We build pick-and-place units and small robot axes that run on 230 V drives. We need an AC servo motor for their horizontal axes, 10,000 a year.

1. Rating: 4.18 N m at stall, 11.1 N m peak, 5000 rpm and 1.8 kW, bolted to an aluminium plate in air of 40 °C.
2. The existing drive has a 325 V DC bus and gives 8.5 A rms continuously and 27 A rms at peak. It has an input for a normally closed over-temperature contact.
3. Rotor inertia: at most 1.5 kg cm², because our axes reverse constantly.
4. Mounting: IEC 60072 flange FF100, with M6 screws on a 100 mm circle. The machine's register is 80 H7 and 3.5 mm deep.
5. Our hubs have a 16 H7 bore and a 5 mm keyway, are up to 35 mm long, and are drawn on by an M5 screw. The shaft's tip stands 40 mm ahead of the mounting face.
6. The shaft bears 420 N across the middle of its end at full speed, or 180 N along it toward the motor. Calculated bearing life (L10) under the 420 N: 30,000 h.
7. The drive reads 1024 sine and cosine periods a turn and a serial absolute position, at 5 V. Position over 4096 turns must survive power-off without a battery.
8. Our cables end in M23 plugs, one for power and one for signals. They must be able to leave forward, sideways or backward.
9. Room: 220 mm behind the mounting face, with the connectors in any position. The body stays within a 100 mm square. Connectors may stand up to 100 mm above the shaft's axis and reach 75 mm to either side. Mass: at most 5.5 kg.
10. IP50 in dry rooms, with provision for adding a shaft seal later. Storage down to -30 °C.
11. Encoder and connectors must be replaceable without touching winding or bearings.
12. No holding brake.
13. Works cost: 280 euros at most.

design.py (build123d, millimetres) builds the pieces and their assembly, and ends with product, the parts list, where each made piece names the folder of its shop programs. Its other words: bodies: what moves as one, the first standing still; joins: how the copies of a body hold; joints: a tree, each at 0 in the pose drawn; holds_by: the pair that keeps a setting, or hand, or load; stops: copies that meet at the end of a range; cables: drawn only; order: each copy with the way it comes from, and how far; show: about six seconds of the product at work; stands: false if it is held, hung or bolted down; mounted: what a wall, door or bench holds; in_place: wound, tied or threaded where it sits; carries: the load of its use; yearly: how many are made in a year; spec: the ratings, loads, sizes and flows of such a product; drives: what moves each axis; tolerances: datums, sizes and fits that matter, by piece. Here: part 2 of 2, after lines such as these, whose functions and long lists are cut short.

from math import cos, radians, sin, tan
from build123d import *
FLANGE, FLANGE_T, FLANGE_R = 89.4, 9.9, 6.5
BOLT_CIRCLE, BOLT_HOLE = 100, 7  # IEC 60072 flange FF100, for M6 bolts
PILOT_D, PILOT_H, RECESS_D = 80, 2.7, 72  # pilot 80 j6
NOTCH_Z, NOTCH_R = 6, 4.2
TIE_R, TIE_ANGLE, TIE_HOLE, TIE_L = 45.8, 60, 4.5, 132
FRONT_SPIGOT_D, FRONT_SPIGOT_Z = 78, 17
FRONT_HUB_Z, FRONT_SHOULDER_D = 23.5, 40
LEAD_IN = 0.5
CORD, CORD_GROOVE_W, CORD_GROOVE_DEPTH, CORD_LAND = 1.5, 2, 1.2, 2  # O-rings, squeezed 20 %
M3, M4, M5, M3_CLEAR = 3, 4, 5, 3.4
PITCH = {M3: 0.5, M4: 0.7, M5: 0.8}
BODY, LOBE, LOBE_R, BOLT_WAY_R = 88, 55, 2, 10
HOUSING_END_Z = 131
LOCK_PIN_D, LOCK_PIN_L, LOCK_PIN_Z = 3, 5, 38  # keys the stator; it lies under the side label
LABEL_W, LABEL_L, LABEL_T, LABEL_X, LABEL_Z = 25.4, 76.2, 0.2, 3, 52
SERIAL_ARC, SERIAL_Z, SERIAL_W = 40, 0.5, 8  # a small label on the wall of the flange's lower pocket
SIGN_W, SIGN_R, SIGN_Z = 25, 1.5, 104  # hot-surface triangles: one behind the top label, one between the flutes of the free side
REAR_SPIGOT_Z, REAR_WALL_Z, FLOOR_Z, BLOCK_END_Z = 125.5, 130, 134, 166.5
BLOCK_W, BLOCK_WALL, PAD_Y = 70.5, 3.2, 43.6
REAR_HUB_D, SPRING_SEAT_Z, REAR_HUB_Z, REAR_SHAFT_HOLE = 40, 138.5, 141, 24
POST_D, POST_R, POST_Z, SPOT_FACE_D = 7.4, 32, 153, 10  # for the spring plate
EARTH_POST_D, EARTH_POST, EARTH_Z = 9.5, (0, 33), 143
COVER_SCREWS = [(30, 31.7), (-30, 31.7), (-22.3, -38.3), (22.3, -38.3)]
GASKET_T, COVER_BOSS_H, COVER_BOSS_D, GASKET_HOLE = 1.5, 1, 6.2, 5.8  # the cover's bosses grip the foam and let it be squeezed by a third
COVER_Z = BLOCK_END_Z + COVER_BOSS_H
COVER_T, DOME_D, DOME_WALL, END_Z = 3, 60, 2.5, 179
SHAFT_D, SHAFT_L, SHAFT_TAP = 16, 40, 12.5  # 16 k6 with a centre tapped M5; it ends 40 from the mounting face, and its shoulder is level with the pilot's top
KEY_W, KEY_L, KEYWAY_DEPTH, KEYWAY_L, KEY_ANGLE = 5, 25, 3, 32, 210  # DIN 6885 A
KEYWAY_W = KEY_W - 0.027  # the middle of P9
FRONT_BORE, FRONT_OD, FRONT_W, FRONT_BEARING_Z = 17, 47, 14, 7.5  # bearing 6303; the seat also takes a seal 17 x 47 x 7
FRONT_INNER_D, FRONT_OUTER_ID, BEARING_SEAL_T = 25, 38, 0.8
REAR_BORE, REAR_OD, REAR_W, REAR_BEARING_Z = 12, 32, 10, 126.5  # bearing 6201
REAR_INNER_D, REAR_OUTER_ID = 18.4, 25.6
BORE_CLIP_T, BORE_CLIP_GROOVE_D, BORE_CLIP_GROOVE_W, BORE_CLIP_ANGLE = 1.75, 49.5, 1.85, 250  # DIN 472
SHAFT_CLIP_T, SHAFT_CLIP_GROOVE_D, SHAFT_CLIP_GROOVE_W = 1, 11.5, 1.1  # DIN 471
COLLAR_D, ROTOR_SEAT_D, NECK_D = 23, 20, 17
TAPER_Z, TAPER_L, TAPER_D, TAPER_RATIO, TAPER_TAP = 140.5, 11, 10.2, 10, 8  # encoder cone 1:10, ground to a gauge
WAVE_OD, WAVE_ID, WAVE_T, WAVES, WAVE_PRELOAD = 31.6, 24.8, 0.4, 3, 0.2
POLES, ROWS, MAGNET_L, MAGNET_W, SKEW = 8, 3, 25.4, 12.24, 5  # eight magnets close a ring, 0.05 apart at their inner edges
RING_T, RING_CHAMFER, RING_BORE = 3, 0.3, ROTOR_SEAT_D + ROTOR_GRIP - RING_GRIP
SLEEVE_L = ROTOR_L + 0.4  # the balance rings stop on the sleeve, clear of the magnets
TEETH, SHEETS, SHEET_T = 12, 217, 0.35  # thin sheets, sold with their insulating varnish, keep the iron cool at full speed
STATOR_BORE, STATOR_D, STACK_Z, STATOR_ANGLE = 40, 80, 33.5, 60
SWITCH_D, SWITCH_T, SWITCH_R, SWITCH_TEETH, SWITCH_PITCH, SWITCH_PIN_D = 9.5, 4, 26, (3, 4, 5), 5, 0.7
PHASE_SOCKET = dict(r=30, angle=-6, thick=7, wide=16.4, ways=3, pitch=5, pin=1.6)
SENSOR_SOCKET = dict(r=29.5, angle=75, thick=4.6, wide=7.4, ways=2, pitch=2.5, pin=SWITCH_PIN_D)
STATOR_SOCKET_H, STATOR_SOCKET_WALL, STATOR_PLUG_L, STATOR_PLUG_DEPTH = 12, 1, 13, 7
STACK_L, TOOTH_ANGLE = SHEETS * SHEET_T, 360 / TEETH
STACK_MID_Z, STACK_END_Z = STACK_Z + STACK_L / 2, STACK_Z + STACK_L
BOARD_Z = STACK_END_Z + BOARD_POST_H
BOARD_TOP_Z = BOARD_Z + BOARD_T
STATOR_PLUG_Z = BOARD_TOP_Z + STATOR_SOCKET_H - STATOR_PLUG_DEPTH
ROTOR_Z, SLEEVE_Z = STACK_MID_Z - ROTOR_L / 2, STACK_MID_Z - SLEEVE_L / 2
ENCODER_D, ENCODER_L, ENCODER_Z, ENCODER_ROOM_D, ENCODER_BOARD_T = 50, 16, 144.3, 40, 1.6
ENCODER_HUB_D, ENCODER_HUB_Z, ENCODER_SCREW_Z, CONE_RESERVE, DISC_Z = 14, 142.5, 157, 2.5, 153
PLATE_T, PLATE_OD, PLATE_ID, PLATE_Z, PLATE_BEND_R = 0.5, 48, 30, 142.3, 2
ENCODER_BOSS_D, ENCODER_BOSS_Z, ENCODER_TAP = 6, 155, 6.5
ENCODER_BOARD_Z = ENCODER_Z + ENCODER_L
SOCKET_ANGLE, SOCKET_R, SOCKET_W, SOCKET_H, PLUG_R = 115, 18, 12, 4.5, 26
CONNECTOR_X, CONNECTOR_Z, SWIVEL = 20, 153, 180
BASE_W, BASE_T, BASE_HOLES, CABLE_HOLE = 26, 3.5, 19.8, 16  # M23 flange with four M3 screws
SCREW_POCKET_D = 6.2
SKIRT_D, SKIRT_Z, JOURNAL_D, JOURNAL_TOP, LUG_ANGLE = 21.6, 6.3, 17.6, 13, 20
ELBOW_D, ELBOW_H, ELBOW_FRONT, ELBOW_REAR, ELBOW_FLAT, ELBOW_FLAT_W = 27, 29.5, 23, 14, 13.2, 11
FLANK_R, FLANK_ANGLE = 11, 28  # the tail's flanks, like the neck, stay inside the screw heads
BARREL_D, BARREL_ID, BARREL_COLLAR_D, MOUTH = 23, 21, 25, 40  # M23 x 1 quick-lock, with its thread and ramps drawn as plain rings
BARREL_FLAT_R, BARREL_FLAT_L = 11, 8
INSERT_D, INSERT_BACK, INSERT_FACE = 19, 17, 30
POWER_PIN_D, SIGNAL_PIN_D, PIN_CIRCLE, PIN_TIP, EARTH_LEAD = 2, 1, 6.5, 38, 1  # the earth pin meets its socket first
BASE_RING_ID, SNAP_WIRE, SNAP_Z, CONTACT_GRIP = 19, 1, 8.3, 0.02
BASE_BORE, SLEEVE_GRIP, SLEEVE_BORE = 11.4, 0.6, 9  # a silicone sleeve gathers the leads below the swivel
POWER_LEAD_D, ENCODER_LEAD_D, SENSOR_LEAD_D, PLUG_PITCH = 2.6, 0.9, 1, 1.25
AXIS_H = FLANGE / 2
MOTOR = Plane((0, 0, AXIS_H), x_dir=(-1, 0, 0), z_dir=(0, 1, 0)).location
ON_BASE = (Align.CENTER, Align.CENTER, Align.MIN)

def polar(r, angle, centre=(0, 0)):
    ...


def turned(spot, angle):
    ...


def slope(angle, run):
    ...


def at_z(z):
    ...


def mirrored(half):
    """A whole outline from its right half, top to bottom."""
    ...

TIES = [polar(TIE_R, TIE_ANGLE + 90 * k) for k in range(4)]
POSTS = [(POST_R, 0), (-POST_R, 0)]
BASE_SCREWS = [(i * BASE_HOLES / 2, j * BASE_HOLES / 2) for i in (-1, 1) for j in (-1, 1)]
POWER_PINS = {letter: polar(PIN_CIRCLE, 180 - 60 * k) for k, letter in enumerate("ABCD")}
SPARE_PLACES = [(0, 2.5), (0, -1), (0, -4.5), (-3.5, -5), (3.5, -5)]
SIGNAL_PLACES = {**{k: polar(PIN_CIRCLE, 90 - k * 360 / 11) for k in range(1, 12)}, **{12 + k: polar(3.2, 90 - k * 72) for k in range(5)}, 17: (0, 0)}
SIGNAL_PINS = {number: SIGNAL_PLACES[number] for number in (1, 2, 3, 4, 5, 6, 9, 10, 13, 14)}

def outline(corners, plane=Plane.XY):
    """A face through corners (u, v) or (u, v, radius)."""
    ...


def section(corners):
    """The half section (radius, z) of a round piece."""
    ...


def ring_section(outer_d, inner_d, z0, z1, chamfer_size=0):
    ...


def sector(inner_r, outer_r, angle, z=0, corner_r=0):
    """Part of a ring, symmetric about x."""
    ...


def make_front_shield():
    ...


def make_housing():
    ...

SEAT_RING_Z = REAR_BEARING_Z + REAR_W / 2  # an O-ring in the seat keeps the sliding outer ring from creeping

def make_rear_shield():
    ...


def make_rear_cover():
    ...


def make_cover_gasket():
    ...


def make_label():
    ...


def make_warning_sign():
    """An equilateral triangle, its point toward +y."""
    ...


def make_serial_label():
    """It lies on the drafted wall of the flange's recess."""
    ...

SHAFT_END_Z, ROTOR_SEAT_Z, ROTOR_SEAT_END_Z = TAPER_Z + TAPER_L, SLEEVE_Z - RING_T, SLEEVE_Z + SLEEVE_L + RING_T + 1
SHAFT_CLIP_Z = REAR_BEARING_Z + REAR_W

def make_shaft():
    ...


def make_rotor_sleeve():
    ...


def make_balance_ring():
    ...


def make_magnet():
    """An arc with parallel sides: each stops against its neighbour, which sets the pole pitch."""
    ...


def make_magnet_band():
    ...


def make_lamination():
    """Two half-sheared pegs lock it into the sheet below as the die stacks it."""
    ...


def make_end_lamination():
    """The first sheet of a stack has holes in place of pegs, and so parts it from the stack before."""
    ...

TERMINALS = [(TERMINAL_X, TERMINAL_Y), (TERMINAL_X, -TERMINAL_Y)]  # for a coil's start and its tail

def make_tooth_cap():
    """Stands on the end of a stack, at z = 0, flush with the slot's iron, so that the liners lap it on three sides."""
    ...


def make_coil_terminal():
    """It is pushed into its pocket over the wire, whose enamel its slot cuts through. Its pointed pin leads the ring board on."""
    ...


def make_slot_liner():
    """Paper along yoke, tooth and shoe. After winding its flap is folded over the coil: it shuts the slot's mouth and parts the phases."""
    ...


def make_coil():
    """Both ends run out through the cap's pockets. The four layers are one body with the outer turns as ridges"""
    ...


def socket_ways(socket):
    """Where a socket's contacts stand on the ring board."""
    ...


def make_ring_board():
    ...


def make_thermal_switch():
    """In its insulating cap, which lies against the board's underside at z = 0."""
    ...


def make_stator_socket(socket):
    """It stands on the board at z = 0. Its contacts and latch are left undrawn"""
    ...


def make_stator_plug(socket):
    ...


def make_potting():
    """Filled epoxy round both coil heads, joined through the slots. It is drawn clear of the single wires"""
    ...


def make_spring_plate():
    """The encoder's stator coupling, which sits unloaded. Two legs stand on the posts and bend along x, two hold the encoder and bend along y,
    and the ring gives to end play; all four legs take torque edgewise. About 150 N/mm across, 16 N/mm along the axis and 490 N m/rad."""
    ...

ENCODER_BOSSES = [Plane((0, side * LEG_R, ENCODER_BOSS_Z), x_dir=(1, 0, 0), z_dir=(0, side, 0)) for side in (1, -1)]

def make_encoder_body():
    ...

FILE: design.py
def make_encoder_hub():
    r, cone, floor = ENCODER_HUB_D / 2, lambda z: TAPER_D / 2 - (z - TAPER_Z) / TAPER_RATIO / 2, SHAFT_END_Z + CONE_RESERVE
    with BuildPart() as hub:
        revolve(section([(cone(ENCODER_HUB_Z) + LEAD_IN, ENCODER_HUB_Z), (r, ENCODER_HUB_Z), (r, DISC_Z - 1.5), (r + 3, DISC_Z - 1.5), (r + 3, DISC_Z), (r, DISC_Z), (r, ENCODER_SCREW_Z),
                         (TIE_HOLE / 2, ENCODER_SCREW_Z), (TIE_HOLE / 2, floor), (cone(floor), floor), (cone(ENCODER_HUB_Z + 1), ENCODER_HUB_Z + 1)]), Axis.Z)
    return hub.part


def make_encoder_disc():
    with BuildPart() as disc:
        revolve(ring_section(ENCODER_ROOM_D - 2, ENCODER_HUB_D, DISC_Z, DISC_Z + 1), Axis.Z)
    return disc.part


def make_encoder_board():
    """Carries the reading head over the disc, and a keyed eight-way socket that opens outward."""
    top = ENCODER_BOARD_Z + ENCODER_BOARD_T
    with BuildPart() as board:
        revolve(ring_section(ENCODER_D, 9, ENCODER_BOARD_Z, top), Axis.Z)
        with Locations((0, -15.5, DISC_Z + 1.5)):
            Box(10, 7, ENCODER_BOARD_Z - DISC_Z - 1.5, align=ON_BASE)
        with Locations((0, 0, top)), PolarLocations(SOCKET_R + 3, 1, SOCKET_ANGLE):
            Box(6, SOCKET_W, SOCKET_H, align=ON_BASE)
        with Locations((0, 0, top)), PolarLocations(0, 1, SOCKET_ANGLE):
            add(make_encoder_plug(CONTACT_GRIP), mode=Mode.SUBTRACT)
    return board.part


def make_encoder_gearbox():
    """The gear train that counts 4096 turns, in its cap."""
    z = ENCODER_BOARD_Z + ENCODER_BOARD_T
    with BuildPart() as gearbox:
        revolve(section([(4.5, z), (SOCKET_R - 0.5, z), (SOCKET_R - 1, END_Z - 5, 1.5), (4.5, END_Z - 5)]), Axis.Z)
    return gearbox.part


def make_encoder_plug(under=0):
    with BuildPart() as plug:
        with Locations((SOCKET_R + 1, 0, 0.7)):
            Box(PLUG_R - SOCKET_R - 1, SOCKET_W - 2 - under, 2.8, align=(Align.MIN, Align.CENTER, Align.MIN))
            with Locations((0, 2, 2.8)):
                Box(PLUG_R - SOCKET_R - 1, 1.2, 0.5, align=(Align.MIN, Align.CENTER, Align.MIN))  # key
    return plug.part


# ================================================================ connectors: z up from the pad, the mouth toward -y
FACING = Plane((0, 0, ELBOW_H), x_dir=(1, 0, 0), z_dir=(0, -1, 0))  # z runs out of the mouth


def make_connector_base(hand):
    """The flange and the journal that the elbow turns on. A notch in its rim limits the swivel."""
    r, bore, ring, pilot = JOURNAL_D / 2, BASE_BORE / 2, BASE_RING_ID / 2, CABLE_HOLE / 2 - 0.1
    with BuildPart() as base:
        with BuildSketch():
            RectangleRounded(BASE_W, BASE_W, 3)
        extrude(amount=SKIRT_Z)
        # the screw heads lie in pockets at the corners
        with BuildSketch(at_z(BASE_T)):
            with GridLocations(BASE_HOLES + SCREW_POCKET_D, BASE_HOLES + SCREW_POCKET_D, 2, 2):
                RectangleRounded(2 * SCREW_POCKET_D, 2 * SCREW_POCKET_D, SCREW_POCKET_D / 2)
        extrude(amount=SKIRT_Z, mode=Mode.SUBTRACT)
        revolve(section([(0, -2), (pilot - 0.3, -2), (pilot, -1.5), (pilot, 0), (r, 0), (r, JOURNAL_TOP), (0, JOURNAL_TOP)]), Axis.Z)
        revolve(section([(0, -2), (bore, -2), (bore, BASE_T), (r - 2, SKIRT_Z), (r - 2, JOURNAL_TOP), (0, JOURNAL_TOP)]), Axis.Z, mode=Mode.SUBTRACT)
        revolve(ring_section(2 * ring + 2 * CORD_GROOVE_W + 0.2, 2 * ring, 0, CORD_GROOVE_DEPTH), Axis.Z, mode=Mode.SUBTRACT)
        # the snap ring sinks wholly into its groove as the elbow goes on
        revolve(ring_section(JOURNAL_D + 1, JOURNAL_D - 2.1 * SNAP_WIRE, SNAP_Z - SNAP_WIRE / 2, SNAP_Z + SNAP_WIRE / 2), Axis.Z, mode=Mode.SUBTRACT)
        extrude(Rot(Z=90 + hand * SWIVEL / 2) * sector(r - 3, r + 1, SWIVEL + LUG_ANGLE, JOURNAL_TOP), 3, dir=(0, 0, -1), mode=Mode.SUBTRACT)
        with Locations(*BASE_SCREWS):
            Hole(M3_CLEAR / 2)
    return base.part


def make_connector_elbow():
    """Swivelled until a flank of its tail stands beside a screw, it lets screw and driver pass straight down."""
    r, j, f, skirt = ELBOW_D / 2, JOURNAL_D / 2 + 0.02, ELBOW_FLAT, SKIRT_D / 2
    tail = FLANK_R / cos(radians(FLANK_ANGLE)) - slope(FLANK_ANGLE, ELBOW_REAR)
    shoulder = ELBOW_REAR - slope(90 - FLANK_ANGLE, r + 0.2 - tail)
    with BuildPart() as elbow:
        # a round body under a flat, creased roof, which narrows toward the rear
        with BuildSketch(FACING.offset(ELBOW_FRONT)):
            Circle(r)
            add(outline(mirrored([(ELBOW_FLAT_W / 2, f), polar(r - 0.1, 45)])))
            with Locations((0, f)):
                Rectangle(ELBOW_D, 1, align=(Align.CENTER, Align.MIN), mode=Mode.SUBTRACT)
        extrude(amount=-ELBOW_FRONT - ELBOW_REAR)
        extrude(outline(mirrored([(tail, ELBOW_REAR, 2), (r + 0.2, shoulder, 20), (r + 0.2, -ELBOW_FRONT - 1)])), 2 * ELBOW_H, mode=Mode.INTERSECT)
        revolve(section([(0, SKIRT_Z), (skirt, SKIRT_Z), (skirt, ELBOW_H), (0, ELBOW_H)]), Axis.Z)
        # the way for the wires, and the seat on the base's journal
        revolve(section([(0, SKIRT_Z), (j + LEAD_IN, SKIRT_Z), (j, SKIRT_Z + 2 * LEAD_IN), (j, JOURNAL_TOP + 0.1), (j - 1, JOURNAL_TOP + 0.1), (j - 1, ELBOW_H), (0, ELBOW_H)]), Axis.Z, mode=Mode.SUBTRACT)
        revolve(ring_section(JOURNAL_D + SNAP_WIRE, JOURNAL_D - 1, SNAP_Z - SNAP_WIRE / 2, SNAP_Z + SNAP_WIRE / 2), Axis.Z, mode=Mode.SUBTRACT)
        with Locations(FACING.offset(-2)):
            Cylinder(INSERT_D / 2, ELBOW_FRONT + 2, align=ON_BASE, mode=Mode.SUBTRACT)
        extrude(Rot(Z=90) * sector(j - 1.5, j + 0.5, LUG_ANGLE, JOURNAL_TOP + 0.5), 3.2, dir=(0, 0, -1))
        with Locations((0, ELBOW_REAR - 3, ELBOW_H + f)):
            Hole(0.8, 0.6)
    return elbow.part


def make_connector_barrel():
    r, bore, collar = BARREL_D / 2, BARREL_ID / 2, BARREL_COLLAR_D / 2
    with BuildPart() as barrel:
        revolve(section([(INSERT_D / 2, ELBOW_FRONT), (collar, ELBOW_FRONT), (collar, ELBOW_FRONT + 3), (r, ELBOW_FRONT + 4), (r - 0.6, ELBOW_FRONT + 4), (r - 0.6, ELBOW_FRONT + 6),
                         (r, ELBOW_FRONT + 6.5), (r, MOUTH - 3), (r - 0.4, MOUTH - 2.6), (r - 0.4, MOUTH - 1.8), (r, MOUTH - 1.4), (r, MOUTH - 0.3), (r - 0.3, MOUTH), (bore, MOUTH),
                         (bore, INSERT_FACE - 2), (INSERT_D / 2, INSERT_FACE - 2)]), Axis.Z)
        # three flats let the plug's lock pass
        with Locations((0, 0, MOUTH - BARREL_FLAT_L)), PolarLocations(BARREL_FLAT_R + 1, 3, 30):
            Box(2, BARREL_D / 2, BARREL_FLAT_L, align=ON_BASE, mode=Mode.SUBTRACT)
    return barrel.part


def make_power_insert():
    """Its keyed shroud lines the barrel up to the mouth."""
    r, shroud = INSERT_D / 2, BARREL_ID / 2
    with BuildPart() as insert:
        revolve(section([(0, INSERT_BACK), (r, INSERT_BACK), (r, INSERT_FACE - 2), (shroud, INSERT_FACE - 2), (shroud, MOUTH - 0.3), (r - 0.3, MOUTH - 0.3),
                         (r - 0.3, INSERT_FACE - 1), (0, INSERT_FACE - 1)]), Axis.Z)
        with Locations((0, 0, INSERT_FACE - 1)), PolarLocations(r - 0.3, 3, 90):
            Box(1.4, 2.2, MOUTH - INSERT_FACE - 1, align=ON_BASE)
        with Locations(*[(*spot, INSERT_FACE) for spot in POWER_PINS.values()]):
            Hole((POWER_PIN_D - CONTACT_GRIP) / 2)
        with Locations(*[(*spot, INSERT_FACE) for spot in SPARE_PLACES]):
            Hole(0.9)
    return insert.part


def make_feedback_insert():
    r = INSERT_D / 2
    with BuildPart() as insert:
        revolve(section([(0, INSERT_BACK), (r, INSERT_BACK), (r, INSERT_FACE - 2), (r - 0.9, INSERT_FACE - 2), (r - 0.9, INSERT_FACE + 2), (0, INSERT_FACE + 2)]), Axis.Z)
        with Locations(*[(*spot, INSERT_FACE + 2) for spot in SIGNAL_PLACES.values()]):
            Hole((SIGNAL_PIN_D - CONTACT_GRIP) / 2)
        with Locations((0, 0, INSERT_FACE)), PolarLocations(r - 0.6, 1, 270):
            Box(1.6, 1.8, 2, align=ON_BASE, mode=Mode.SUBTRACT)  # keyway
    return insert.part


def make_pin(d):
    with BuildPart() as pin:
        revolve(section([(0, INSERT_BACK - 1), (d / 2, INSERT_BACK - 1), (d / 2, PIN_TIP, 0.4 * d), (0, PIN_TIP)]), Axis.Z)
    return pin.part


# ================================================================ standard parts
def make_ring(outer_d, inner_d, width):
    with BuildPart() as ring:
        revolve(ring_section(outer_d, inner_d, 0, width, min(0.4, width / 4)), Axis.Z)
    return ring.part


def make_lock_pin():
    """ISO 8752, drawn without its slit"""
    with BuildPart() as pin:
        revolve(ring_section(LOCK_PIN_D + CONTACT_GRIP, LOCK_PIN_D - 1.2, 0, LOCK_PIN_L, 0.25), Axis.Z)
    return pin.part


def make_bearing_seal():
    with BuildPart() as seal:
        revolve(ring_section(FRONT_OUTER_ID, FRONT_INNER_D + 0.1, 0, BEARING_SEAL_T), Axis.Z)
    return seal.part


def ball_path(inner_d, outer_id, width, play=0):
    """The half section of a bearing's row of balls."""
    with BuildSketch(Plane.XZ) as ball:
        with Locations(((inner_d + outer_id) / 4, width / 2)):
            RegularPolygon((outer_id - inner_d) / 4 + 1 + play, 8, major_radius=False, rotation=22.5)
    return ball.sketch


def make_inner_ring(bore, inner_d, outer_id, width):
    with BuildPart() as ring:
        add(make_ring(inner_d, bore, width))
        revolve(ball_path(inner_d, outer_id, width, 0.02), Axis.Z, mode=Mode.SUBTRACT)
    return ring.part


def make_outer_ring(inner_d, outer_id, outer_d, width):
    """With the balls and their cage as one band"""
    with BuildPart() as ring:
        add(make_ring(outer_d, outer_id, width))
        revolve(ball_path(inner_d, outer_id, width), Axis.Z)
    return ring.part


def make_bore_circlip():
    """DIN 472, its gap toward +x."""
    r, eye = BORE_CLIP_GROOVE_D / 2, 20.7
    with BuildPart() as clip:
        with BuildSketch():
            Circle(r)
            with Locations((0.9, 0)):
                Circle(r - 3.5, mode=Mode.SUBTRACT)
            with Locations(polar(eye, 20), polar(eye, -20)):
                Circle(2.9)
                Circle(1.25, mode=Mode.SUBTRACT)
            add(sector(r - 10, r + 1, 26), mode=Mode.SUBTRACT)
        extrude(amount=BORE_CLIP_T)
    return clip.part


def make_shaft_circlip():
    """DIN 471, its gap toward +x."""
    r, eye = SHAFT_CLIP_GROOVE_D / 2, 7.5
    with BuildPart() as clip:
        with BuildSketch():
            with Locations((-0.4, 0)):
                Circle(r + 1.5)
            with Locations(polar(eye, 22), polar(eye, -22)):
                Circle(1.7)
                Circle(0.85, mode=Mode.SUBTRACT)
            Circle(r, mode=Mode.SUBTRACT)
            add(sector(r - 1, r + 5, 18), mode=Mode.SUBTRACT)
        extrude(amount=SHAFT_CLIP_T)
    return clip.part


def make_wave_spring():
    """It stands 3.8 high when free, and is drawn only a little higher than its room"""
    swing = (SPRING_SEAT_Z - REAR_BEARING_Z - REAR_W + WAVE_PRELOAD - WAVE_T) / 2
    rims = [Edge.make_spline([(*polar(d / 2, a), swing * (1 + cos(radians(WAVES * a)))) for a in range(0, 360, 10)], periodic=True) for d in (WAVE_OD, WAVE_ID)]
    with BuildPart() as spring:
        add(Solid.extrude(Face.make_surface_from_curves(*rims), (0, 0, WAVE_T)))
    return spring.part


def make_snap_ring():
    """Round wire that springs out against the floor of the elbow's groove. Half of it stays in the journal's, and keeps the elbow on."""
    with BuildPart() as ring:
        with BuildSketch(Plane.XZ):
            with Locations((JOURNAL_D / 2, 0)):
                Circle(SNAP_WIRE / 2)
        revolve(axis=Axis.Z, revolution_arc=345)
    return ring.part


def make_key():
    with BuildPart() as key:
        with BuildSketch(Plane.YZ):
            SlotOverall(KEY_L, KEY_W, rotation=90)
        extrude(amount=KEY_W)
    return key.part


def make_o_ring(bore):
    with BuildPart() as ring:
        Torus((bore + CORD) / 2, CORD / 2)
    return ring.part


def make_cap_screw(d, length):
    """ISO 4762."""
    head, key = {M3: (5.5, 2.5), M4: (7, 3)}[d]
    with BuildPart() as screw:
        revolve(section([(0, -length), (0.4 * d, -length), (d / 2, 0.1 * d - length), (d / 2, 0), (head / 2, 0), (head / 2, 0.9 * d), (head / 2 - 0.1 * d, d), (0, d)]), Axis.Z)
        with BuildSketch(at_z(d)):
            RegularPolygon(key / 2, 6, major_radius=False)
        extrude(amount=-0.55 * d, mode=Mode.SUBTRACT)
    return screw.part


def make_pan_screw(length):
    """ISO 7045, M3."""
    with BuildPart() as screw:
        revolve(section([(0, -length), (1.2, -length), (M3 / 2, 0.3 - length), (M3 / 2, 0), (2.8, 0), (2.8, 2.4, 1.3), (0, 2.4)]), Axis.Z)
        with Locations((0, 0, 1)), PolarLocations(0, 2, angular_range=180):
            Box(3, 0.7, 2, align=ON_BASE, mode=Mode.SUBTRACT)
    return screw.part


LUG_T, LUG_L, LUG_TURN, WASHER_T = 0.8, 11, 0, 0.8


def make_earth_lug():
    with BuildPart() as lug:
        Cylinder(4, LUG_T, align=ON_BASE)
        with Locations((LUG_L / 2, 0)):
            Box(LUG_L, 3, LUG_T, align=ON_BASE)
        with BuildSketch(Plane.YZ.offset(LUG_L)):
            with Locations((0, 1.9)):
                Circle(1.9)
        extrude(amount=-5)
        Hole(2.15)
    return lug.part


# ================================================================ places
def on_axis(z, angle=0):
    return MOTOR * Pos(Z=z) * Rot(Z=angle)


def at(spot, z):
    return MOTOR * Pos(*spot, z)


FLIP = Rot(X=180)
TOOTH_PLACES = [on_axis(STACK_MID_Z, STATOR_ANGLE + k * TOOTH_ANGLE) for k in range(TEETH)]


def on_socket(socket, z):
    return on_axis(z, STATOR_ANGLE + socket["angle"]) * Pos(X=socket["r"])


POWER, FEEDBACK = (Pos(side * CONNECTOR_X, CONNECTOR_Z, AXIS_H + PAD_Y) for side in (-1, 1))

if __name__ == "__main__":
    lamination, cap, liner, coil, magnet, ring = make_lamination(), make_tooth_cap(), make_slot_liner(), make_coil(), make_magnet(), make_balance_ring()
    end_lamination, terminal, switch = make_end_lamination(), make_coil_terminal(), make_thermal_switch()
    lead_sleeve, warning_sign = make_ring(BASE_BORE + SLEEVE_GRIP, SLEEVE_BORE, BASE_T + 2), make_warning_sign()
    elbow, barrel, snap_ring, label = make_connector_elbow(), make_connector_barrel(), make_snap_ring(), make_label()
    power_pin, signal_pin, tie_screw = make_pin(POWER_PIN_D), make_pin(SIGNAL_PIN_D), make_cap_screw(M4, TIE_L)
    base_screw, plate_screw, base_ring, bearing_seal = make_pan_screw(8), make_pan_screw(6), make_o_ring(BASE_RING_ID), make_bearing_seal()
    assembly = Compound(children=[
        MOTOR * make_front_shield(),  # Front shield-1
        MOTOR * make_housing(),  # Housing-1
        MOTOR * make_rear_shield(),  # Rear shield-1
        MOTOR * make_rear_cover(),  # Rear cover-1
        on_axis(COVER_Z - GASKET_T) * make_cover_gasket(),  # Cover gasket-1
        on_axis(FRONT_SPIGOT_Z - CORD_LAND - CORD_GROOVE_W / 2) * make_o_ring(FRONT_SPIGOT_D - 2 * CORD),  # Front O-ring-1
        on_axis(REAR_SPIGOT_Z + CORD_LAND + CORD_GROOVE_W / 2) * make_o_ring(STATOR_D - 2 * CORD),  # Rear O-ring-1
        *[at(spot, NOTCH_Z) * FLIP * tie_screw for spot in TIES],  # Tie screw, thread lock
        *[at(spot, COVER_Z + COVER_T) * base_screw for spot in COVER_SCREWS],  # Cover screw, thread lock
        Pos(-LABEL_X, LABEL_Z, AXIS_H + BODY / 2) * label,  # Label-1
        Pos(-BODY / 2, (FLANGE_T + HOUSING_END_Z) / 2, AXIS_H) * Rot(Y=-90) * label,  # Label-2
        Pos(-LABEL_X, SIGN_Z, AXIS_H + BODY / 2) * warning_sign,  # Warning sign-1
        Plane((BODY / 2, (FLANGE_T + HOUSING_END_Z) / 2, AXIS_H), x_dir=(0, 1, 0), z_dir=(1, 0, 0)).location * warning_sign,  # Warning sign-2
        on_axis(0, 270 - SERIAL_ARC / 2) * make_serial_label(),  # Serial label-1
        at((BODY / 2, 0), LOCK_PIN_Z) * Rot(Y=-90) * make_lock_pin(),  # Stator lock pin-1
        *[place * Pos(Z=-STACK_L / 2) * end_lamination for place in TOOTH_PLACES],  # End lamination
        *[place * Pos(Z=n * SHEET_T - STACK_L / 2) * lamination for place in TOOTH_PLACES for n in range(1, SHEETS)],  # Lamination
        *[place * end * Pos(Z=STACK_L / 2) * cap for place in TOOTH_PLACES for end in (Pos(), FLIP)],  # Tooth cap
        *[place * side * liner for place in TOOTH_PLACES for side in (Pos(), FLIP)],  # Slot liner
        *[place * coil for place in TOOTH_PLACES],  # Coil
        *[place * Pos(*spot, STACK_L / 2) * terminal for place in TOOTH_PLACES for spot in TERMINALS],  # Coil terminal
        on_axis(BOARD_Z, STATOR_ANGLE) * make_ring_board(),  # Ring board-1
        *[on_axis(BOARD_Z, STATOR_ANGLE + k * TOOTH_ANGLE) * Pos(X=SWITCH_R) * switch for k in SWITCH_TEETH],  # Thermal switch
        on_socket(PHASE_SOCKET, BOARD_TOP_Z) * make_stator_socket(PHASE_SOCKET),  # Phase socket-1
        on_socket(PHASE_SOCKET, STATOR_PLUG_Z) * make_stator_plug(PHASE_SOCKET),  # Phase plug-1
        on_socket(SENSOR_SOCKET, BOARD_TOP_Z) * make_stator_socket(SENSOR_SOCKET),  # Sensor socket-1
        on_socket(SENSOR_SOCKET, STATOR_PLUG_Z) * make_stator_plug(SENSOR_SOCKET),  # Sensor plug-1
        on_axis(0, STATOR_ANGLE) * make_potting(),  # Stator potting-1
        on_axis(0, KEY_ANGLE) * make_shaft(),  # Shaft-1
        on_axis(KEYWAY_L - SHAFT_L - KEY_L / 2, KEY_ANGLE) * Pos(X=SHAFT_D / 2 - KEYWAY_DEPTH) * make_key(),  # Key-1
        on_axis(SLEEVE_Z) * make_rotor_sleeve(),  # Rotor sleeve-1
        *[on_axis(z) * ring for z in (ROTOR_SEAT_Z, SLEEVE_Z + SLEEVE_L)],  # Balance ring
        *[on_axis(ROTOR_Z + row * MAGNET_L, pole * 360 / POLES + row * SKEW) * magnet for row in range(ROWS) for pole in range(POLES)],  # Magnet
        on_axis(ROTOR_Z - RING_T / 2) * make_magnet_band(),  # Magnet band-1
        on_axis(FRONT_BEARING_Z) * make_inner_ring(FRONT_BORE, FRONT_INNER_D, FRONT_OUTER_ID, FRONT_W),  # Front bearing inner ring-1
        on_axis(FRONT_BEARING_Z) * make_outer_ring(FRONT_INNER_D, FRONT_OUTER_ID, FRONT_OD, FRONT_W),  # Front bearing outer ring-1
        *[on_axis(FRONT_BEARING_Z + z) * bearing_seal for z in (0.5, FRONT_W - 0.5 - BEARING_SEAL_T)],  # Front bearing seal
        on_axis(FRONT_BEARING_Z - BORE_CLIP_T, BORE_CLIP_ANGLE) * make_bore_circlip(),  # Bore circlip-1
        on_axis(REAR_BEARING_Z) * make_inner_ring(REAR_BORE, REAR_INNER_D, REAR_OUTER_ID, REAR_W),  # Rear bearing inner ring-1
        on_axis(REAR_BEARING_Z) * make_outer_ring(REAR_INNER_D, REAR_OUTER_ID, REAR_OD, REAR_W),  # Rear bearing outer ring-1
        on_axis(SHAFT_CLIP_Z) * make_shaft_circlip(),  # Shaft circlip-1
        on_axis(REAR_BEARING_Z + REAR_W - WAVE_PRELOAD / 2) * make_wave_spring(),  # Wave spring-1
        on_axis(SEAT_RING_Z) * make_o_ring(REAR_OD - 0.5),  # Bearing O-ring-1
        MOTOR * make_encoder_body(),  # Encoder body-1
        MOTOR * make_encoder_board(),  # Encoder board-1
        MOTOR * make_encoder_gearbox(),  # Encoder turn counter-1
        MOTOR * make_encoder_hub(),  # Encoder hub-1
        MOTOR * make_encoder_disc(),  # Encoder disc-1
        on_axis(ENCODER_BOARD_Z + ENCODER_BOARD_T, SOCKET_ANGLE) * make_encoder_plug(),  # Encoder plug-1
        on_axis(ENCODER_SCREW_Z) * make_cap_screw(M4, 12),  # Encoder screw, thread lock-1
        on_axis(PLATE_Z) * make_spring_plate(),  # Spring plate-1
        *[MOTOR * boss.offset(PLATE_T).location * plate_screw for boss in ENCODER_BOSSES],  # Plate screw, thread lock
        *[at(spot, POST_Z + PLATE_T) * plate_screw for spot in POSTS],  # Plate screw, thread lock
        at(EARTH_POST, EARTH_Z) * Rot(Z=LUG_TURN) * make_earth_lug(),  # Earth lug-1
        at(EARTH_POST, EARTH_Z + LUG_T) * make_ring(8, 4.3, WASHER_T),  # Earth lock washer-1
        at(EARTH_POST, EARTH_Z + LUG_T + WASHER_T) * make_cap_screw(M4, 8),  # Earth screw-1
        POWER * make_connector_base(-1),  # Power connector base-1
        POWER * elbow,  # Power connector elbow-1
        POWER * FACING.location * barrel,  # Power connector barrel-1
        POWER * FACING.location * make_power_insert(),  # Power connector insert-1
        *[POWER * FACING.location * Pos(*spot, EARTH_LEAD * (letter == "D")) * power_pin for letter, spot in POWER_PINS.items()],  # Power pin
        FEEDBACK * make_connector_base(1),  # Feedback connector base-1
        FEEDBACK * elbow,  # Feedback connector elbow-1
        FEEDBACK * FACING.location * barrel,  # Feedback connector barrel-1
        FEEDBACK * FACING.location * make_feedback_insert(),  # Feedback connector insert-1
        *[FEEDBACK * FACING.location * Pos(*spot) * signal_pin for spot in SIGNAL_PINS.values()],  # Signal pin
        *[place * Pos(Z=-2) * lead_sleeve for place in (POWER, FEEDBACK)],  # Lead sleeve
        *[place * Pos(Z=SNAP_Z) * snap_ring for place in (POWER, FEEDBACK)],  # Connector snap ring
        *[place * Pos(Z=CORD_GROOVE_DEPTH / 2) * base_ring for place in (POWER, FEEDBACK)],  # Connector O-ring
        *[place * Pos(*spot, BASE_T) * base_screw for place in (POWER, FEEDBACK) for spot in BASE_SCREWS],  # Connector screw, thread lock
    ])


# ================================================================ the product
def copies(name, count):
    return [f"{name}-{n + 1}" for n in range(count)]


def world(x, y, z):
    return [-x, z, AXIS_H + y]


def station(spot, z, heading=(0, 0, 1), body="stator"):
    """A point on a cable's way, and its direction there, from the motor frame."""
    return [body, world(*spot, z), [-heading[0], heading[2], heading[1]]]


def into_connector(side, name, riser, pin, ahead=0):
    """Up through the pad at riser (x, z from the swivel axis), and round the elbow to the pin."""
    x, z, up = side * CONNECTOR_X + riser[0], CONNECTOR_Z + riser[1], (0, 1, 0)
    pin_y, pin_z = PAD_Y + ELBOW_H + pin[1], CONNECTOR_Z - INSERT_BACK + 1 - ahead
    return [station((x, PAD_Y - 4), z, up), station((x, PAD_Y + BASE_T), z, up), station((x, min(pin_y - 12, PAD_Y + ELBOW_H - 9)), z, up, name),
            station((side * CONNECTOR_X - pin[0], pin_y), pin_z, (0, 0, -1), name)]


def lead(d, finish, *ways):
    return {"d": d, "finish": finish, "through": [point for way in ways for point in way]}


def from_stator_plug(socket, way):
    return [station(turned(socket_ways(socket)[way], STATOR_ANGLE), STATOR_PLUG_Z + STATOR_PLUG_L)]


def phase_lead(way, riser, letter, finish):
    return lead(POWER_LEAD_D, finish, from_stator_plug(PHASE_SOCKET, way), into_connector(1, "power elbow", riser, POWER_PINS[letter]))


def sensor_lead(way, riser, number):
    return lead(SENSOR_LEAD_D, "white plastic", from_stator_plug(SENSOR_SOCKET, way), into_connector(-1, "feedback elbow", riser, SIGNAL_PINS[number]))


def encoder_lead(way, number, colour):
    """From one of the plug's eight ways. The leads are twisted in pairs, and drawn side by side"""
    start = station(turned((PLUG_R, (way - 3.5) * PLUG_PITCH), SOCKET_ANGLE), ENCODER_BOARD_Z + ENCODER_BOARD_T + 2.1, (*polar(1, SOCKET_ANGLE), 0))
    return lead(ENCODER_LEAD_D, f"{colour} plastic", [start], into_connector(-1, "feedback elbow", polar(3, 30 * way - 15), SIGNAL_PINS[number]))


def made(folder, material, finish, **more):
    return {"folder": folder, "material": material, "finish": finish, **more}


def bought(name, material, finish, grams, **more):
    return {"bought": name, "material": material, "finish": finish, "grams": grams, **more}


def put(*names, way=None, travel=None):
    return {"put": list(names), **({"from": way, "travel": travel} if way else {})}


def radial(angle):
    x, y = polar(1, angle)
    return [-x, 0, y]


FROM_FRONT, FROM_REAR, FROM_ABOVE = [0, -1, 0], [0, 1, 0], [0, 0, 1]
BLACK, CASTING = "#1c1e22 paint", "aluminium A380"

FRONT_BEARING, REAR_BEARING = "ball bearing 6303-2RS C3, 17 x 47 x 14", "ball bearing 6201-2RS C3, 12 x 32 x 10"
ENCODER = "optical absolute multi-turn encoder 5 V, 1024 sine periods, 4096 turns, cone 1:10"
POWER_SOCKET = "M23 swivel angle receptacle, power, 630 V 30 A, 4 of 9 pins"
FEEDBACK_SOCKET = "M23 swivel angle receptacle, signal, 125 V 7 A, 10 of 17 pins"
STACKS = [[f"End lamination-{k + 1}", *(f"Lamination-{k * (SHEETS - 1) + n}" for n in range(1, SHEETS))] for k in range(TEETH)]
COIL_TERMINALS, SWITCHES, CONNECTOR_SCREWS = copies("Coil terminal", 2 * TEETH), copies("Thermal switch", len(SWITCH_TEETH)), copies("Connector screw, thread lock", 8)
CAPS, LINERS, COILS, MAGNETS = copies("Tooth cap", 2 * TEETH), copies("Slot liner", 2 * TEETH), copies("Coil", TEETH), copies("Magnet", ROWS * POLES)
POWER_ELBOW = ["Power connector elbow-1", "Power connector barrel-1", "Power connector insert-1", *copies("Power pin", len(POWER_PINS))]
FEEDBACK_ELBOW = ["Feedback connector elbow-1", "Feedback connector barrel-1", "Feedback connector insert-1", *copies("Signal pin", len(SIGNAL_PINS))]
ENCODER_PARTS = ["Encoder body-1", "Encoder board-1", "Encoder turn counter-1", "Encoder hub-1", "Encoder disc-1"]
TIE_SCREWS, PLATE_SCREWS = copies("Tie screw, thread lock", 4), copies("Plate screw, thread lock", 4)


def segment_steps(k):
    """One tooth."""
    angle = STATOR_ANGLE + k * TOOTH_ANGLE
    return [put(STACKS[k][0]), *(put(sheet, way=FROM_REAR, travel=3) for sheet in STACKS[k][1:]),
            put(CAPS[2 * k], way=FROM_REAR, travel=10), put(CAPS[2 * k + 1], way=FROM_FRONT, travel=10),
            put(LINERS[2 * k], way=radial(angle + 90), travel=12), put(LINERS[2 * k + 1], way=radial(angle - 90), travel=12),
            {"put": [COILS[k]], "in_place": "wound"}, put(*COIL_TERMINALS[2 * k:2 * k + 2], way=FROM_REAR, travel=15)]


def sized(at, size, **more):
    return {"at": list(at), "size": size, **more}


def placed(at, place):
    return {"at": list(at), "place": place}


product = {
    "name": "AC servo motor, low inertia, 230 V 1.8 kW",
    "yearly": 10000,
    "pieces": {
        "Front shield": made("front_shield", CASTING, "aluminium", inside="#3c3c3e paint"),
        "Housing": made("housing", "aluminium 6063-T6", BLACK),
        "Rear shield": made("rear_shield", CASTING, BLACK),
        "Rear cover": made("rear_cover", CASTING, BLACK),
        "Cover gasket": made("cover_gasket", "foam", "black rubber"),  # closed-cell EPDM, self-adhesive toward the cover
        "Label": made("label", "PET", "white plastic", flexible=True),
        "Lamination": made("lamination", "electrical steel M270-35A", "steel"),
        "End lamination": made("end_lamination", "electrical steel M270-35A", "steel"),
        "Tooth cap": made("tooth_cap", "PPS-GF40", "#e6d9b8 plastic"),
        "Ring board": made("ring_board", "FR4", "green plastic"),  # high-Tg, for 150 C; the thermal switches open below that
        "Shaft": made("shaft", "steel C45", "steel"),
        "Rotor sleeve": made("rotor_sleeve", "free-cutting steel 11SMnPb30", "steel"),
        "Balance ring": made("balance_ring", "aluminium 6061-T6", "aluminium"),
        "Spring plate": made("spring_plate", "stainless spring steel 301", "stainless steel", flexible=True),
        # Wire, resin and roving are bought; coils, potting and band are formed from them in place
        "Coil": bought("enamelled copper winding wire 1.2 mm, grade 2, class H, 5.1 m for 27 turns", "copper", "copper", 52),
        "Slot liner": bought("slot insulation, creased aramid paper 0.25 mm, class H", "aramid paper", "#f2efe4 plastic", 0.7, flexible=True),
        "Stator potting": bought("potting resin, filled epoxy, class H", "epoxy resin", "#3a2a20 plastic", 100),
        "Coil terminal": bought("insulation-displacement terminal for magnet wire 1.2 mm, with solder pin", "brass", "tin", 0.3),
        "Thermal switch": bought("bimetal thermal switch, normally closed, opens at 140 C, board mount, in a cap for reinforced insulation, 3.75 kV", "PPS-GF40", "white plastic", 2),
        "Phase socket": bought("keyed latching board socket, 3 ways, pitch 5, 600 V 30 A, 150 C", "PPS-GF40", "black plastic", 3),
        "Phase plug": bought("keyed latching crimp plug, 3 ways, pitch 5, 600 V 30 A, 150 C", "PPS-GF40", "white plastic", 2),
        "Sensor socket": bought("keyed latching board socket, 2 ways, pitch 2.5, 150 C", "PPS-GF40", "black plastic", 0.6),
        "Sensor plug": bought("keyed latching crimp plug, 2 ways, pitch 2.5, 150 C", "PPS-GF40", "white plastic", 0.4),
        "Stator lock pin": bought("slotted spring pin ISO 8752 3 x 5", "spring steel", "blackened steel", 0.2),
        "Serial label": bought("self-adhesive polyester label 25 x 8", "PET", "#b9b9b6 plastic", 0.05, flexible=True),
        "Warning sign": bought("self-adhesive polyester warning sign, hot surface, ISO 7010 W017, side 25, for 120 C", "PET", "#f5c400 plastic", 0.07, flexible=True),
        "Magnet": bought("arc magnet NdFeB N42SH, 38.4 x 32.1 x 25.4, 12.24 wide, unmagnetised", "NdFeB", "nickel", 7.5),
        "Magnet band": bought("aramid roving band, wound wet with epoxy", "aramid", "#d9b84a plastic", 4, flexible=True),
        "Key": bought("parallel key DIN 6885 A 5 x 5 x 25", "steel C45", "steel", 4.7),
        "Front bearing inner ring": bought(FRONT_BEARING, "bearing steel 100Cr6", "steel", 28),
        "Front bearing outer ring": bought(FRONT_BEARING, "bearing steel 100Cr6", "steel", 83),
        "Front bearing seal": bought(FRONT_BEARING, "rubber NBR", "black rubber", 2),
        "Rear bearing inner ring": bought(REAR_BEARING, "bearing steel 100Cr6", "steel", 11),
        "Rear bearing outer ring": bought(REAR_BEARING, "bearing steel 100Cr6", "steel", 26),
        "Bore circlip": bought("circlip DIN 472 47 x 1.75", "spring steel", "blackened steel", 7, flexible=True),
        "Shaft circlip": bought("circlip DIN 471 12 x 1", "spring steel", "blackened steel", 0.5, flexible=True),
        "Wave spring": bought("wave spring washer for a bore of 32, 31.6 x 24.8 x 0.4, free height 3.8, 89 N at 2", "spring steel", "steel", 0.8, flexible=True),
        "Lead sleeve": bought("insulating tube 9 x 12", "silicone rubber", "black rubber", 0.3),
        "Front O-ring": {"bought": f"ORING {FRONT_SPIGOT_D - 2 * CORD:g}x{CORD}", "material": "rubber FKM"},
        "Rear O-ring": {"bought": f"ORING {STATOR_D - 2 * CORD:g}x{CORD}", "material": "rubber FKM"},
        "Bearing O-ring": {"bought": f"ORING {REAR_OD - 0.5:g}x{CORD}", "material": "rubber FKM"},
        "Connector O-ring": {"bought": f"ORING {BASE_RING_ID}x{CORD}", "material": "rubber FKM"},
        "Tie screw, thread lock": bought(f"socket head tie bolt M4 x {TIE_L}, class 12.9", "alloy steel 42CrMo4", "blackened steel", 14, threads=[
            {"male": True, "d": M4, "pitch": PITCH[M4], "from": [0, 0, 20 - TIE_L], "to": [0, 0, -TIE_L]}]),
        "Cover screw, thread lock": {"bought": "ISO7045 M3x8", "finish": "blackened steel"},
        "Connector screw, thread lock": {"bought": "ISO7045 M3x8", "finish": "blackened steel"},
        "Plate screw, thread lock": {"bought": "ISO7045 M3x6"},
        "Encoder screw, thread lock": {"bought": "ISO4762 M4x12"},
        "Earth screw": {"bought": "ISO4762 M4x8"},
        "Earth lock washer": bought("toothed lock washer DIN 6798 A 4.3", "spring steel", "zinc steel", 0.2),
        "Earth lug": bought("crimp ring terminal M4, 1.5 mm2", "copper", "tin", 1),
        "Encoder body": bought(ENCODER, "aluminium", "aluminium", 70, threads=[
            {"male": False, "d": M3, "pitch": PITCH[M3], "from": list(boss.origin), "to": list(boss.offset(-ENCODER_TAP).origin)} for boss in ENCODER_BOSSES]),
        "Encoder board": bought(ENCODER, "FR4", "#1d7a3c plastic", 12),
        "Encoder turn counter": bought(ENCODER, "PBT-GF30", "black plastic", 25),
        "Encoder hub": bought(ENCODER, "stainless steel 303", "stainless steel", 16),
        "Encoder disc": bought(ENCODER, "glass", "chrome", 3),
        "Encoder plug": bought("keyed crimp plug, 8 ways", "PA6", "white plastic", 0.5),
        "Power connector base": bought(POWER_SOCKET, "zinc", BLACK, 20),
        "Power connector elbow": bought(POWER_SOCKET, "zinc", "#2a2b2e paint", 65),
        "Power connector barrel": bought(POWER_SOCKET, "zinc", "nickel", 11),
        "Power connector insert": bought(POWER_SOCKET, "PBT-GF30 V0", "#7d1420 plastic", 6),
        "Power pin": bought(POWER_SOCKET, "brass", "gold", 0.6),
        "Feedback connector base": bought(FEEDBACK_SOCKET, "zinc", BLACK, 20),
        "Feedback connector elbow": bought(FEEDBACK_SOCKET, "zinc", "#2a2b2e paint", 65),
        "Feedback connector barrel": bought(FEEDBACK_SOCKET, "zinc", "nickel", 11),
        "Feedback connector insert": bought(FEEDBACK_SOCKET, "PBT-GF30 V0", "#cdbf94 plastic", 6),
        "Signal pin": bought(FEEDBACK_SOCKET, "brass", "gold", 0.15),
        "Connector snap ring": bought("round wire snap ring 16.6 x 1", "spring steel", "steel", 0.4, flexible=True),  # comes inside each receptacle
    },
    "bodies": {
        "stator": ["Front shield-1"],
        "rotor": ["Shaft-1", "Key-1", "Rotor sleeve-1", *copies("Balance ring", 2), *MAGNETS, "Magnet band-1", "Front bearing inner ring-1", "Rear bearing inner ring-1",
                  "Shaft circlip-1", "Encoder hub-1", "Encoder disc-1", "Encoder screw, thread lock-1"],
        "power elbow": [*POWER_ELBOW, "Connector snap ring-1"],
        "feedback elbow": [*FEEDBACK_ELBOW, "Connector snap ring-2"],
    },
    "joins": [
        *([a, b, "press"] for stack in STACKS for a, b in zip(stack, stack[1:])),
        *([name, CAPS[n - n % 2], "press"] for n, name in enumerate(COIL_TERMINALS)),
        *([name, "Ring board-1", "solder"] for name in (*COIL_TERMINALS, *SWITCHES, "Phase socket-1", "Sensor socket-1")),
        *([f"{name} plug-1", f"{name} socket-1", "press"] for name in ("Phase", "Sensor")),
        ["Stator lock pin-1", "Housing-1", "press"],
        *([name, "Stator potting-1", "glue"] for name in ("Housing-1", "Ring board-1", *(stack[-1] for stack in STACKS))),
        # Retaining compound fixes the front outer ring against its shoulder, so that it neither creeps nor shuttles; the circlip backs it up.
        ["Front bearing outer ring-1", "Front shield-1", "glue"],
        ["Cover gasket-1", "Rear cover-1", "glue"],
        ["Serial label-1", "Front shield-1", "glue"],
        *([name, "Shaft-1", "press"] for name in ("Key-1", "Rotor sleeve-1", *copies("Balance ring", 2), "Front bearing inner ring-1", "Rear bearing inner ring-1")),
        *([name, "Rotor sleeve-1", "glue"] for name in MAGNETS),
        *(["Magnet band-1", name, "glue"] for name in MAGNETS),
        ["Encoder plug-1", "Encoder board-1", "press"],
        ["Lead sleeve-1", "Power connector base-1", "press"],
        ["Lead sleeve-2", "Feedback connector base-1", "press"],
        *([name, parts[2], "press"] for parts in (POWER_ELBOW, FEEDBACK_ELBOW) for name in parts[3:]),  # crimp contacts that latch in their inserts
        *([name, "Housing-1", "glue"] for name in (*copies("Label", 2), *copies("Warning sign", 2))),
    ],
    "joints": [
        {"name": "shaft", "type": "hinge", "on": "stator", "moves": "rotor", "at": world(0, 0, 0), "axis": FROM_FRONT},
        {"name": "power swivel", "type": "hinge", "on": "stator", "moves": "power elbow", "at": list(POWER.position), "axis": [0, 0, -1], "range": [0, SWIVEL],
         "holds_by": ["Power connector elbow-1", "Power connector base-1"]},
        {"name": "feedback swivel", "type": "hinge", "on": "stator", "moves": "feedback elbow", "at": list(FEEDBACK.position), "axis": [0, 0, 1], "range": [0, SWIVEL],
         "holds_by": ["Feedback connector elbow-1", "Feedback connector base-1"]},
    ],
    "stops": [{"joint": f"{name.lower()} swivel", "at": angle, "between": [f"{name} connector elbow-1", f"{name} connector base-1"]} for name in ("Power", "Feedback") for angle in (0, SWIVEL)],
    "drives": [{"joint": "shaft", "by": ["Coil-1", "Magnet-1"], "rated": 4.18, "peak": 11.1, "speed": 5000 * 6, "brake": False}],
    # Supplies, both from the drive in its cabinet, which also holds the fuses, the current limit and the stop circuit:
    #   230 V three-phase, 8.5 A rms at stall and 27 A rms at peak: power pins A, B, C (U, V, W) -> three leads of 1.5 mm2 -> phase plug -> ring board -> twelve coils in star.
    #   Earth: power pin D -> lead of 1.5 mm2 -> lug on the rear shield.
    #   5 V, 0.15 A: feedback pins 9, 10 -> one twisted pair -> encoder plug; three more pairs bring sine, cosine and data to pins 1 to 6.
    #   Three thermal switches in series on the ring board -> sensor plug -> two leads -> feedback pins 13, 14 -> the drive's over-temperature input.
    "cables": [
        phase_lead(0, (1.6, -1.6), "A", "brown plastic"),
        phase_lead(1, (1.6, 1.6), "B", "black plastic"),
        phase_lead(2, (-1.6, 1.6), "C", "blue plastic"),
        lead(POWER_LEAD_D, "#7fb52a plastic", [station(polar(LUG_L, LUG_TURN, EARTH_POST), EARTH_Z + 1.9, (*polar(1, LUG_TURN), 0))],
             into_connector(1, "power elbow", (-1.6, -1.6), POWER_PINS["D"], EARTH_LEAD)),
        sensor_lead(0, (0.8, -3), 13),
        sensor_lead(1, (-0.8, -3), 14),
        *(encoder_lead(way, number, colour) for way, (number, colour) in enumerate(
            ((1, "black"), (2, "white"), (3, "red"), (4, "white"), (5, "orange"), (6, "white"), (9, "grey"), (10, "white")))),
    ],
    "order": [
        *({"group": f"tooth {k + 1}", "steps": segment_steps(k)} for k in range(TEETH)),
        {"group": "ring board", "steps": [put("Ring board-1"), put(*SWITCHES, way=FROM_FRONT, travel=10), put("Phase socket-1", "Sensor socket-1", way=FROM_REAR, travel=10)]},
        # The dovetails slide together and make a ring that an expanding mandrel holds by its bore.
        {"group": "wound stator", "steps": [
            put("@tooth 1"), *(put(f"@tooth {k + 1}", way=FROM_REAR, travel=105) for k in range(1, TEETH)), put("@ring board", way=FROM_REAR, travel=15)]},
        # The magnets go on unmagnetised, row by row against the front ring, while the gluing head indexes the skew. The banded rotor is magnetised and balanced.
        {"group": "rotor", "steps": [
            put("Shaft-1"), put("Balance ring-1", way=FROM_REAR, travel=125), put("Rotor sleeve-1", way=FROM_REAR, travel=120),
            *(put(name, way=radial(n % POLES * 360 / POLES + n // POLES * SKEW), travel=10) for n, name in enumerate(MAGNETS)),
            put("Balance ring-2", way=FROM_REAR, travel=45), {"put": ["Magnet band-1"], "in_place": "wound"},
            put("Rear bearing inner ring-1", "Rear bearing outer ring-1", way=FROM_REAR, travel=30), put("Shaft circlip-1", way=FROM_REAR, travel=20)]},
        {"group": "drive end", "steps": [
            put("Front shield-1"),
            put("Front bearing inner ring-1", "Front bearing outer ring-1", *copies("Front bearing seal", 2), way=FROM_FRONT, travel=30),
            put("Bore circlip-1", way=FROM_FRONT, travel=15), put("Front O-ring-1", way=FROM_REAR, travel=15), put("@rotor", way=FROM_REAR, travel=70)]},
        {"group": "rear end", "steps": [put("Rear shield-1"), put("Rear O-ring-1", way=FROM_FRONT, travel=10), put("Wave spring-1", way=FROM_FRONT, travel=20),
                                       put("Bearing O-ring-1", way=FROM_FRONT, travel=15)]},
        {"group": "encoder", "steps": [put(*ENCODER_PARTS), put("Spring plate-1", way=FROM_FRONT, travel=25),
                                      put(PLATE_SCREWS[0], way=radial(90), travel=12), put(PLATE_SCREWS[1], way=radial(270), travel=12)]},
        # Each receptacle comes whole, and is given its leads and plugs on the bench.
        *({"group": f"{name.lower()} receptacle", "steps": [
            put(f"{name} connector base-1"), put(f"Connector snap ring-{n}", way=FROM_ABOVE, travel=10), put(*elbow_parts, way=FROM_ABOVE, travel=20),
            put(f"Lead sleeve-{n}", way=[0, 0, -1], travel=10), put(f"Connector O-ring-{n}", way=[0, 0, -1], travel=10)]}
          for n, name, elbow_parts in ((1, "Power", POWER_ELBOW), (2, "Feedback", FEEDBACK_ELBOW))),
        {"group": "cover", "steps": [put("Rear cover-1"), put("Cover gasket-1", way=FROM_FRONT, travel=10)]},
        put("Housing-1"),
        put("Stator lock pin-1", way=radial(0), travel=10),
        # With the housing at 200 C the stator drops in with 0.1 to spare, and the groove in its back finds the pin.
        put("@wound stator", way=FROM_REAR, travel=110),
        {"put": ["Stator potting-1"], "in_place": "poured"},
        put("@drive end", way=FROM_FRONT, travel=145),
        put("@rear end", way=FROM_REAR, travel=35),
        put(*TIE_SCREWS, way=FROM_FRONT, travel=TIE_L + 10),
        # Plugs and lug drop through the pad's holes ahead of their receptacle.
        put("@power receptacle", way=FROM_ABOVE, travel=20), put("@feedback receptacle", way=FROM_ABOVE, travel=20),
        *({"put": [name], "path": [[0, 0, 8.5], [0, side * 20, 0]]} for name, side in zip(CONNECTOR_SCREWS, (-1, 1) * 4)),
        put("Phase plug-1", "Sensor plug-1", way=FROM_REAR, travel=45),
        put("Earth lug-1", way=FROM_REAR, travel=30), put("Earth lock washer-1", way=FROM_REAR, travel=30), put("Earth screw-1", way=FROM_REAR, travel=35),
        # The encoder's hub is turned on the cone to the commutation zero before its screw is tightened.
        put("@encoder", way=FROM_REAR, travel=35),
        put("Encoder screw, thread lock-1", way=FROM_REAR, travel=40), put(*PLATE_SCREWS[2:], way=FROM_REAR, travel=35),
        put("Encoder plug-1", way=radial(SOCKET_ANGLE), travel=6),
        put("@cover", way=FROM_REAR, travel=20), put(*copies("Cover screw, thread lock", 4), way=FROM_REAR, travel=15),
        put("Key-1", way=radial(KEY_ANGLE), travel=10),
        put("Label-1", way=FROM_ABOVE, travel=10), put("Label-2", way=[-1, 0, 0], travel=10),
        put("Warning sign-1", way=FROM_ABOVE, travel=10), put("Warning sign-2", way=[1, 0, 0], travel=10),
        {"put": ["Serial label-1"], "path": [[0, 0, 2], [0, -60, 0]]},
    ],
    "show": [
        {"move": {"shaft": 180}, "seconds": 0.8}, {"move": {"shaft": -90}, "seconds": 0.8}, {"move": {"shaft": 1080}, "seconds": 2, "steady": True},
        {"move": {"power swivel": SWIVEL, "feedback swivel": SWIVEL, "shaft": 1440}, "seconds": 1.2},
        {"move": {"power swivel": 0, "feedback swivel": 0, "shaft": 1800}, "seconds": 1.2},
    ],
    # Each band lies evenly about the size as drawn, which is the middle of its fit.
    # At their worst, spigots, seats and bores set the rotor 0.11 off centre in its gap of 0.5, and the encoder 0.5 off its place along the axis.
    "tolerances": {
        "Front shield": {"general": "ISO 2768-mK", "datums": [[40, 40, 0], [PILOT_D / 2, 0, -1]], "features": [
            sized((PILOT_D / 2, 0, -1), "js6"),
            sized((FRONT_OD / 2, 0, FRONT_BEARING_Z + FRONT_W / 2), "JS6", position=0.03, ra=1.6),
            *(sized((FRONT_SPIGOT_D / 2, 0, z), "js6", position=0.04) for z in (FLANGE_T + 1.5, FRONT_SPIGOT_Z - 1)),
            sized((FRONT_SPIGOT_D / 2 - CORD_GROOVE_DEPTH, 0, FRONT_SPIGOT_Z - CORD_LAND - CORD_GROOVE_W / 2), "js9"),
            placed((40, 40, FLANGE_T), 0.05), placed((FRONT_SHOULDER_D / 2 + 1.5, 0, FRONT_BEARING_Z + FRONT_W), 0.05),
            placed((FRONT_OD / 2 + 0.6, 0, FRONT_BEARING_Z - BORE_CLIP_GROOVE_W), 0.04)]},
        "Rear shield": {"general": "ISO 2768-mK", "datums": [[42, 0, HOUSING_END_Z], [STATOR_D / 2, 0, HOUSING_END_Z - 0.7]], "features": [
            *(sized((STATOR_D / 2, 0, z), "js6") for z in (HOUSING_END_Z - 0.7, REAR_SPIGOT_Z + 1)),
            sized((STATOR_D / 2 - CORD_GROOVE_DEPTH, 0, REAR_SPIGOT_Z + CORD_LAND + CORD_GROOVE_W / 2), "js9"),
            *(sized((REAR_OD / 2, 0, SEAT_RING_Z + side * 3), "JS6", position=0.03, ra=1.6) for side in (-1, 1)),
            sized((REAR_OD / 2 + CORD_GROOVE_DEPTH, 0, SEAT_RING_Z), "JS9"),
            placed((REAR_SHAFT_HOLE / 2 + 2, 0, SPRING_SEAT_Z), 0.05), placed((POST_R, 2.4, POST_Z), 0.1)]},
        "Housing": {"general": "ISO 2768-mK", "datums": [[42, 0, FLANGE_T], [FRONT_SPIGOT_D / 2, 0, FRONT_SPIGOT_Z]], "features": [
            sized((FRONT_SPIGOT_D / 2, 0, FRONT_SPIGOT_Z), "JS7"),
            sized((STATOR_D / 2, 0, STACK_MID_Z), "JS7", position=0.03, ra=1.6),
            placed((42, 0, HOUSING_END_Z), 0.1)]},
        "Shaft": {"general": "ISO 2768-mK", "datums": [[COLLAR_D / 2 - 1, 0, FRONT_BEARING_Z + FRONT_W], [-FRONT_BORE / 2, 0, FRONT_BEARING_Z + FRONT_W / 2]], "features": [
            sized((-FRONT_BORE / 2, 0, FRONT_BEARING_Z + FRONT_W / 2), "js5", ra=0.8),
            *(sized((-d / 2, 0, z), size, position=0.02, ra=0.8) for d, z, size in (
                (SHAFT_D, -SHAFT_L / 2, "js6"), (ROTOR_SEAT_D, STACK_MID_Z, "js5"), (REAR_BORE, REAR_BEARING_Z + REAR_W / 2, "js5"))),
            # the cone is gauged at its middle: 0.01 on that diameter is 0.1 along the axis
            sized((0, 0, TAPER_Z + TAPER_L / 2), [-0.01, 0.01], d=TAPER_D - TAPER_L / TAPER_RATIO / 2, position=0.02, ra=0.8),
            # the keyway's width is P9, from its round end on; the places of its flanks keep it on the axis
            sized((SHAFT_D / 2 - KEYWAY_DEPTH / 2, 0, KEYWAY_L - SHAFT_L), "JS9"),
            *(placed((SHAFT_D / 2 - KEYWAY_DEPTH / 2, side * KEYWAY_W / 2, KEYWAY_L / 2 - SHAFT_L), 0.02) for side in (-1, 1)),
            placed((NECK_D / 2 - 1, 0, REAR_BEARING_Z), 0.1)]},
        "Rotor sleeve": {"general": "ISO 2768-fK", "features": [{"at": [ROTOR_SEAT_D / 2, 0, SLEEVE_L / 2], "size": "JS6"}]},
        "Balance ring": {"general": "ISO 2768-mK", "features": [{"at": [RING_BORE / 2, 0, RING_T / 2], "size": "JS7"}]},
    },
    "carries": [{"on": ["Shaft-1"], "newtons": 420}],
    "stands": False,
    "mounted": ["Front shield-1"],
    "spec": {
        "size": [FLANGE, SHAFT_L + END_Z, 132], "grams": 4600, "volts": 230, "watts": 1800, "ip": 50, "rpm": 5000,
        "celsius": [-30, 100],  # from cold storage to the housing at full load
        "mates": [["Front shield-1", f"PCD {BOLT_CIRCLE}"], ["Shaft-1", "M5"]],
        "loads": [{"joint": "shaft", "newton_metres": 11.1}, {"on": "Shaft-1", "newtons": 420, "way": [0, 0, -1], "at": world(0, 0, -SHAFT_L / 2)},
                  {"on": "Shaft-1", "newtons": 180, "way": FROM_REAR, "at": world(0, 0, -SHAFT_L)}],
    },
}
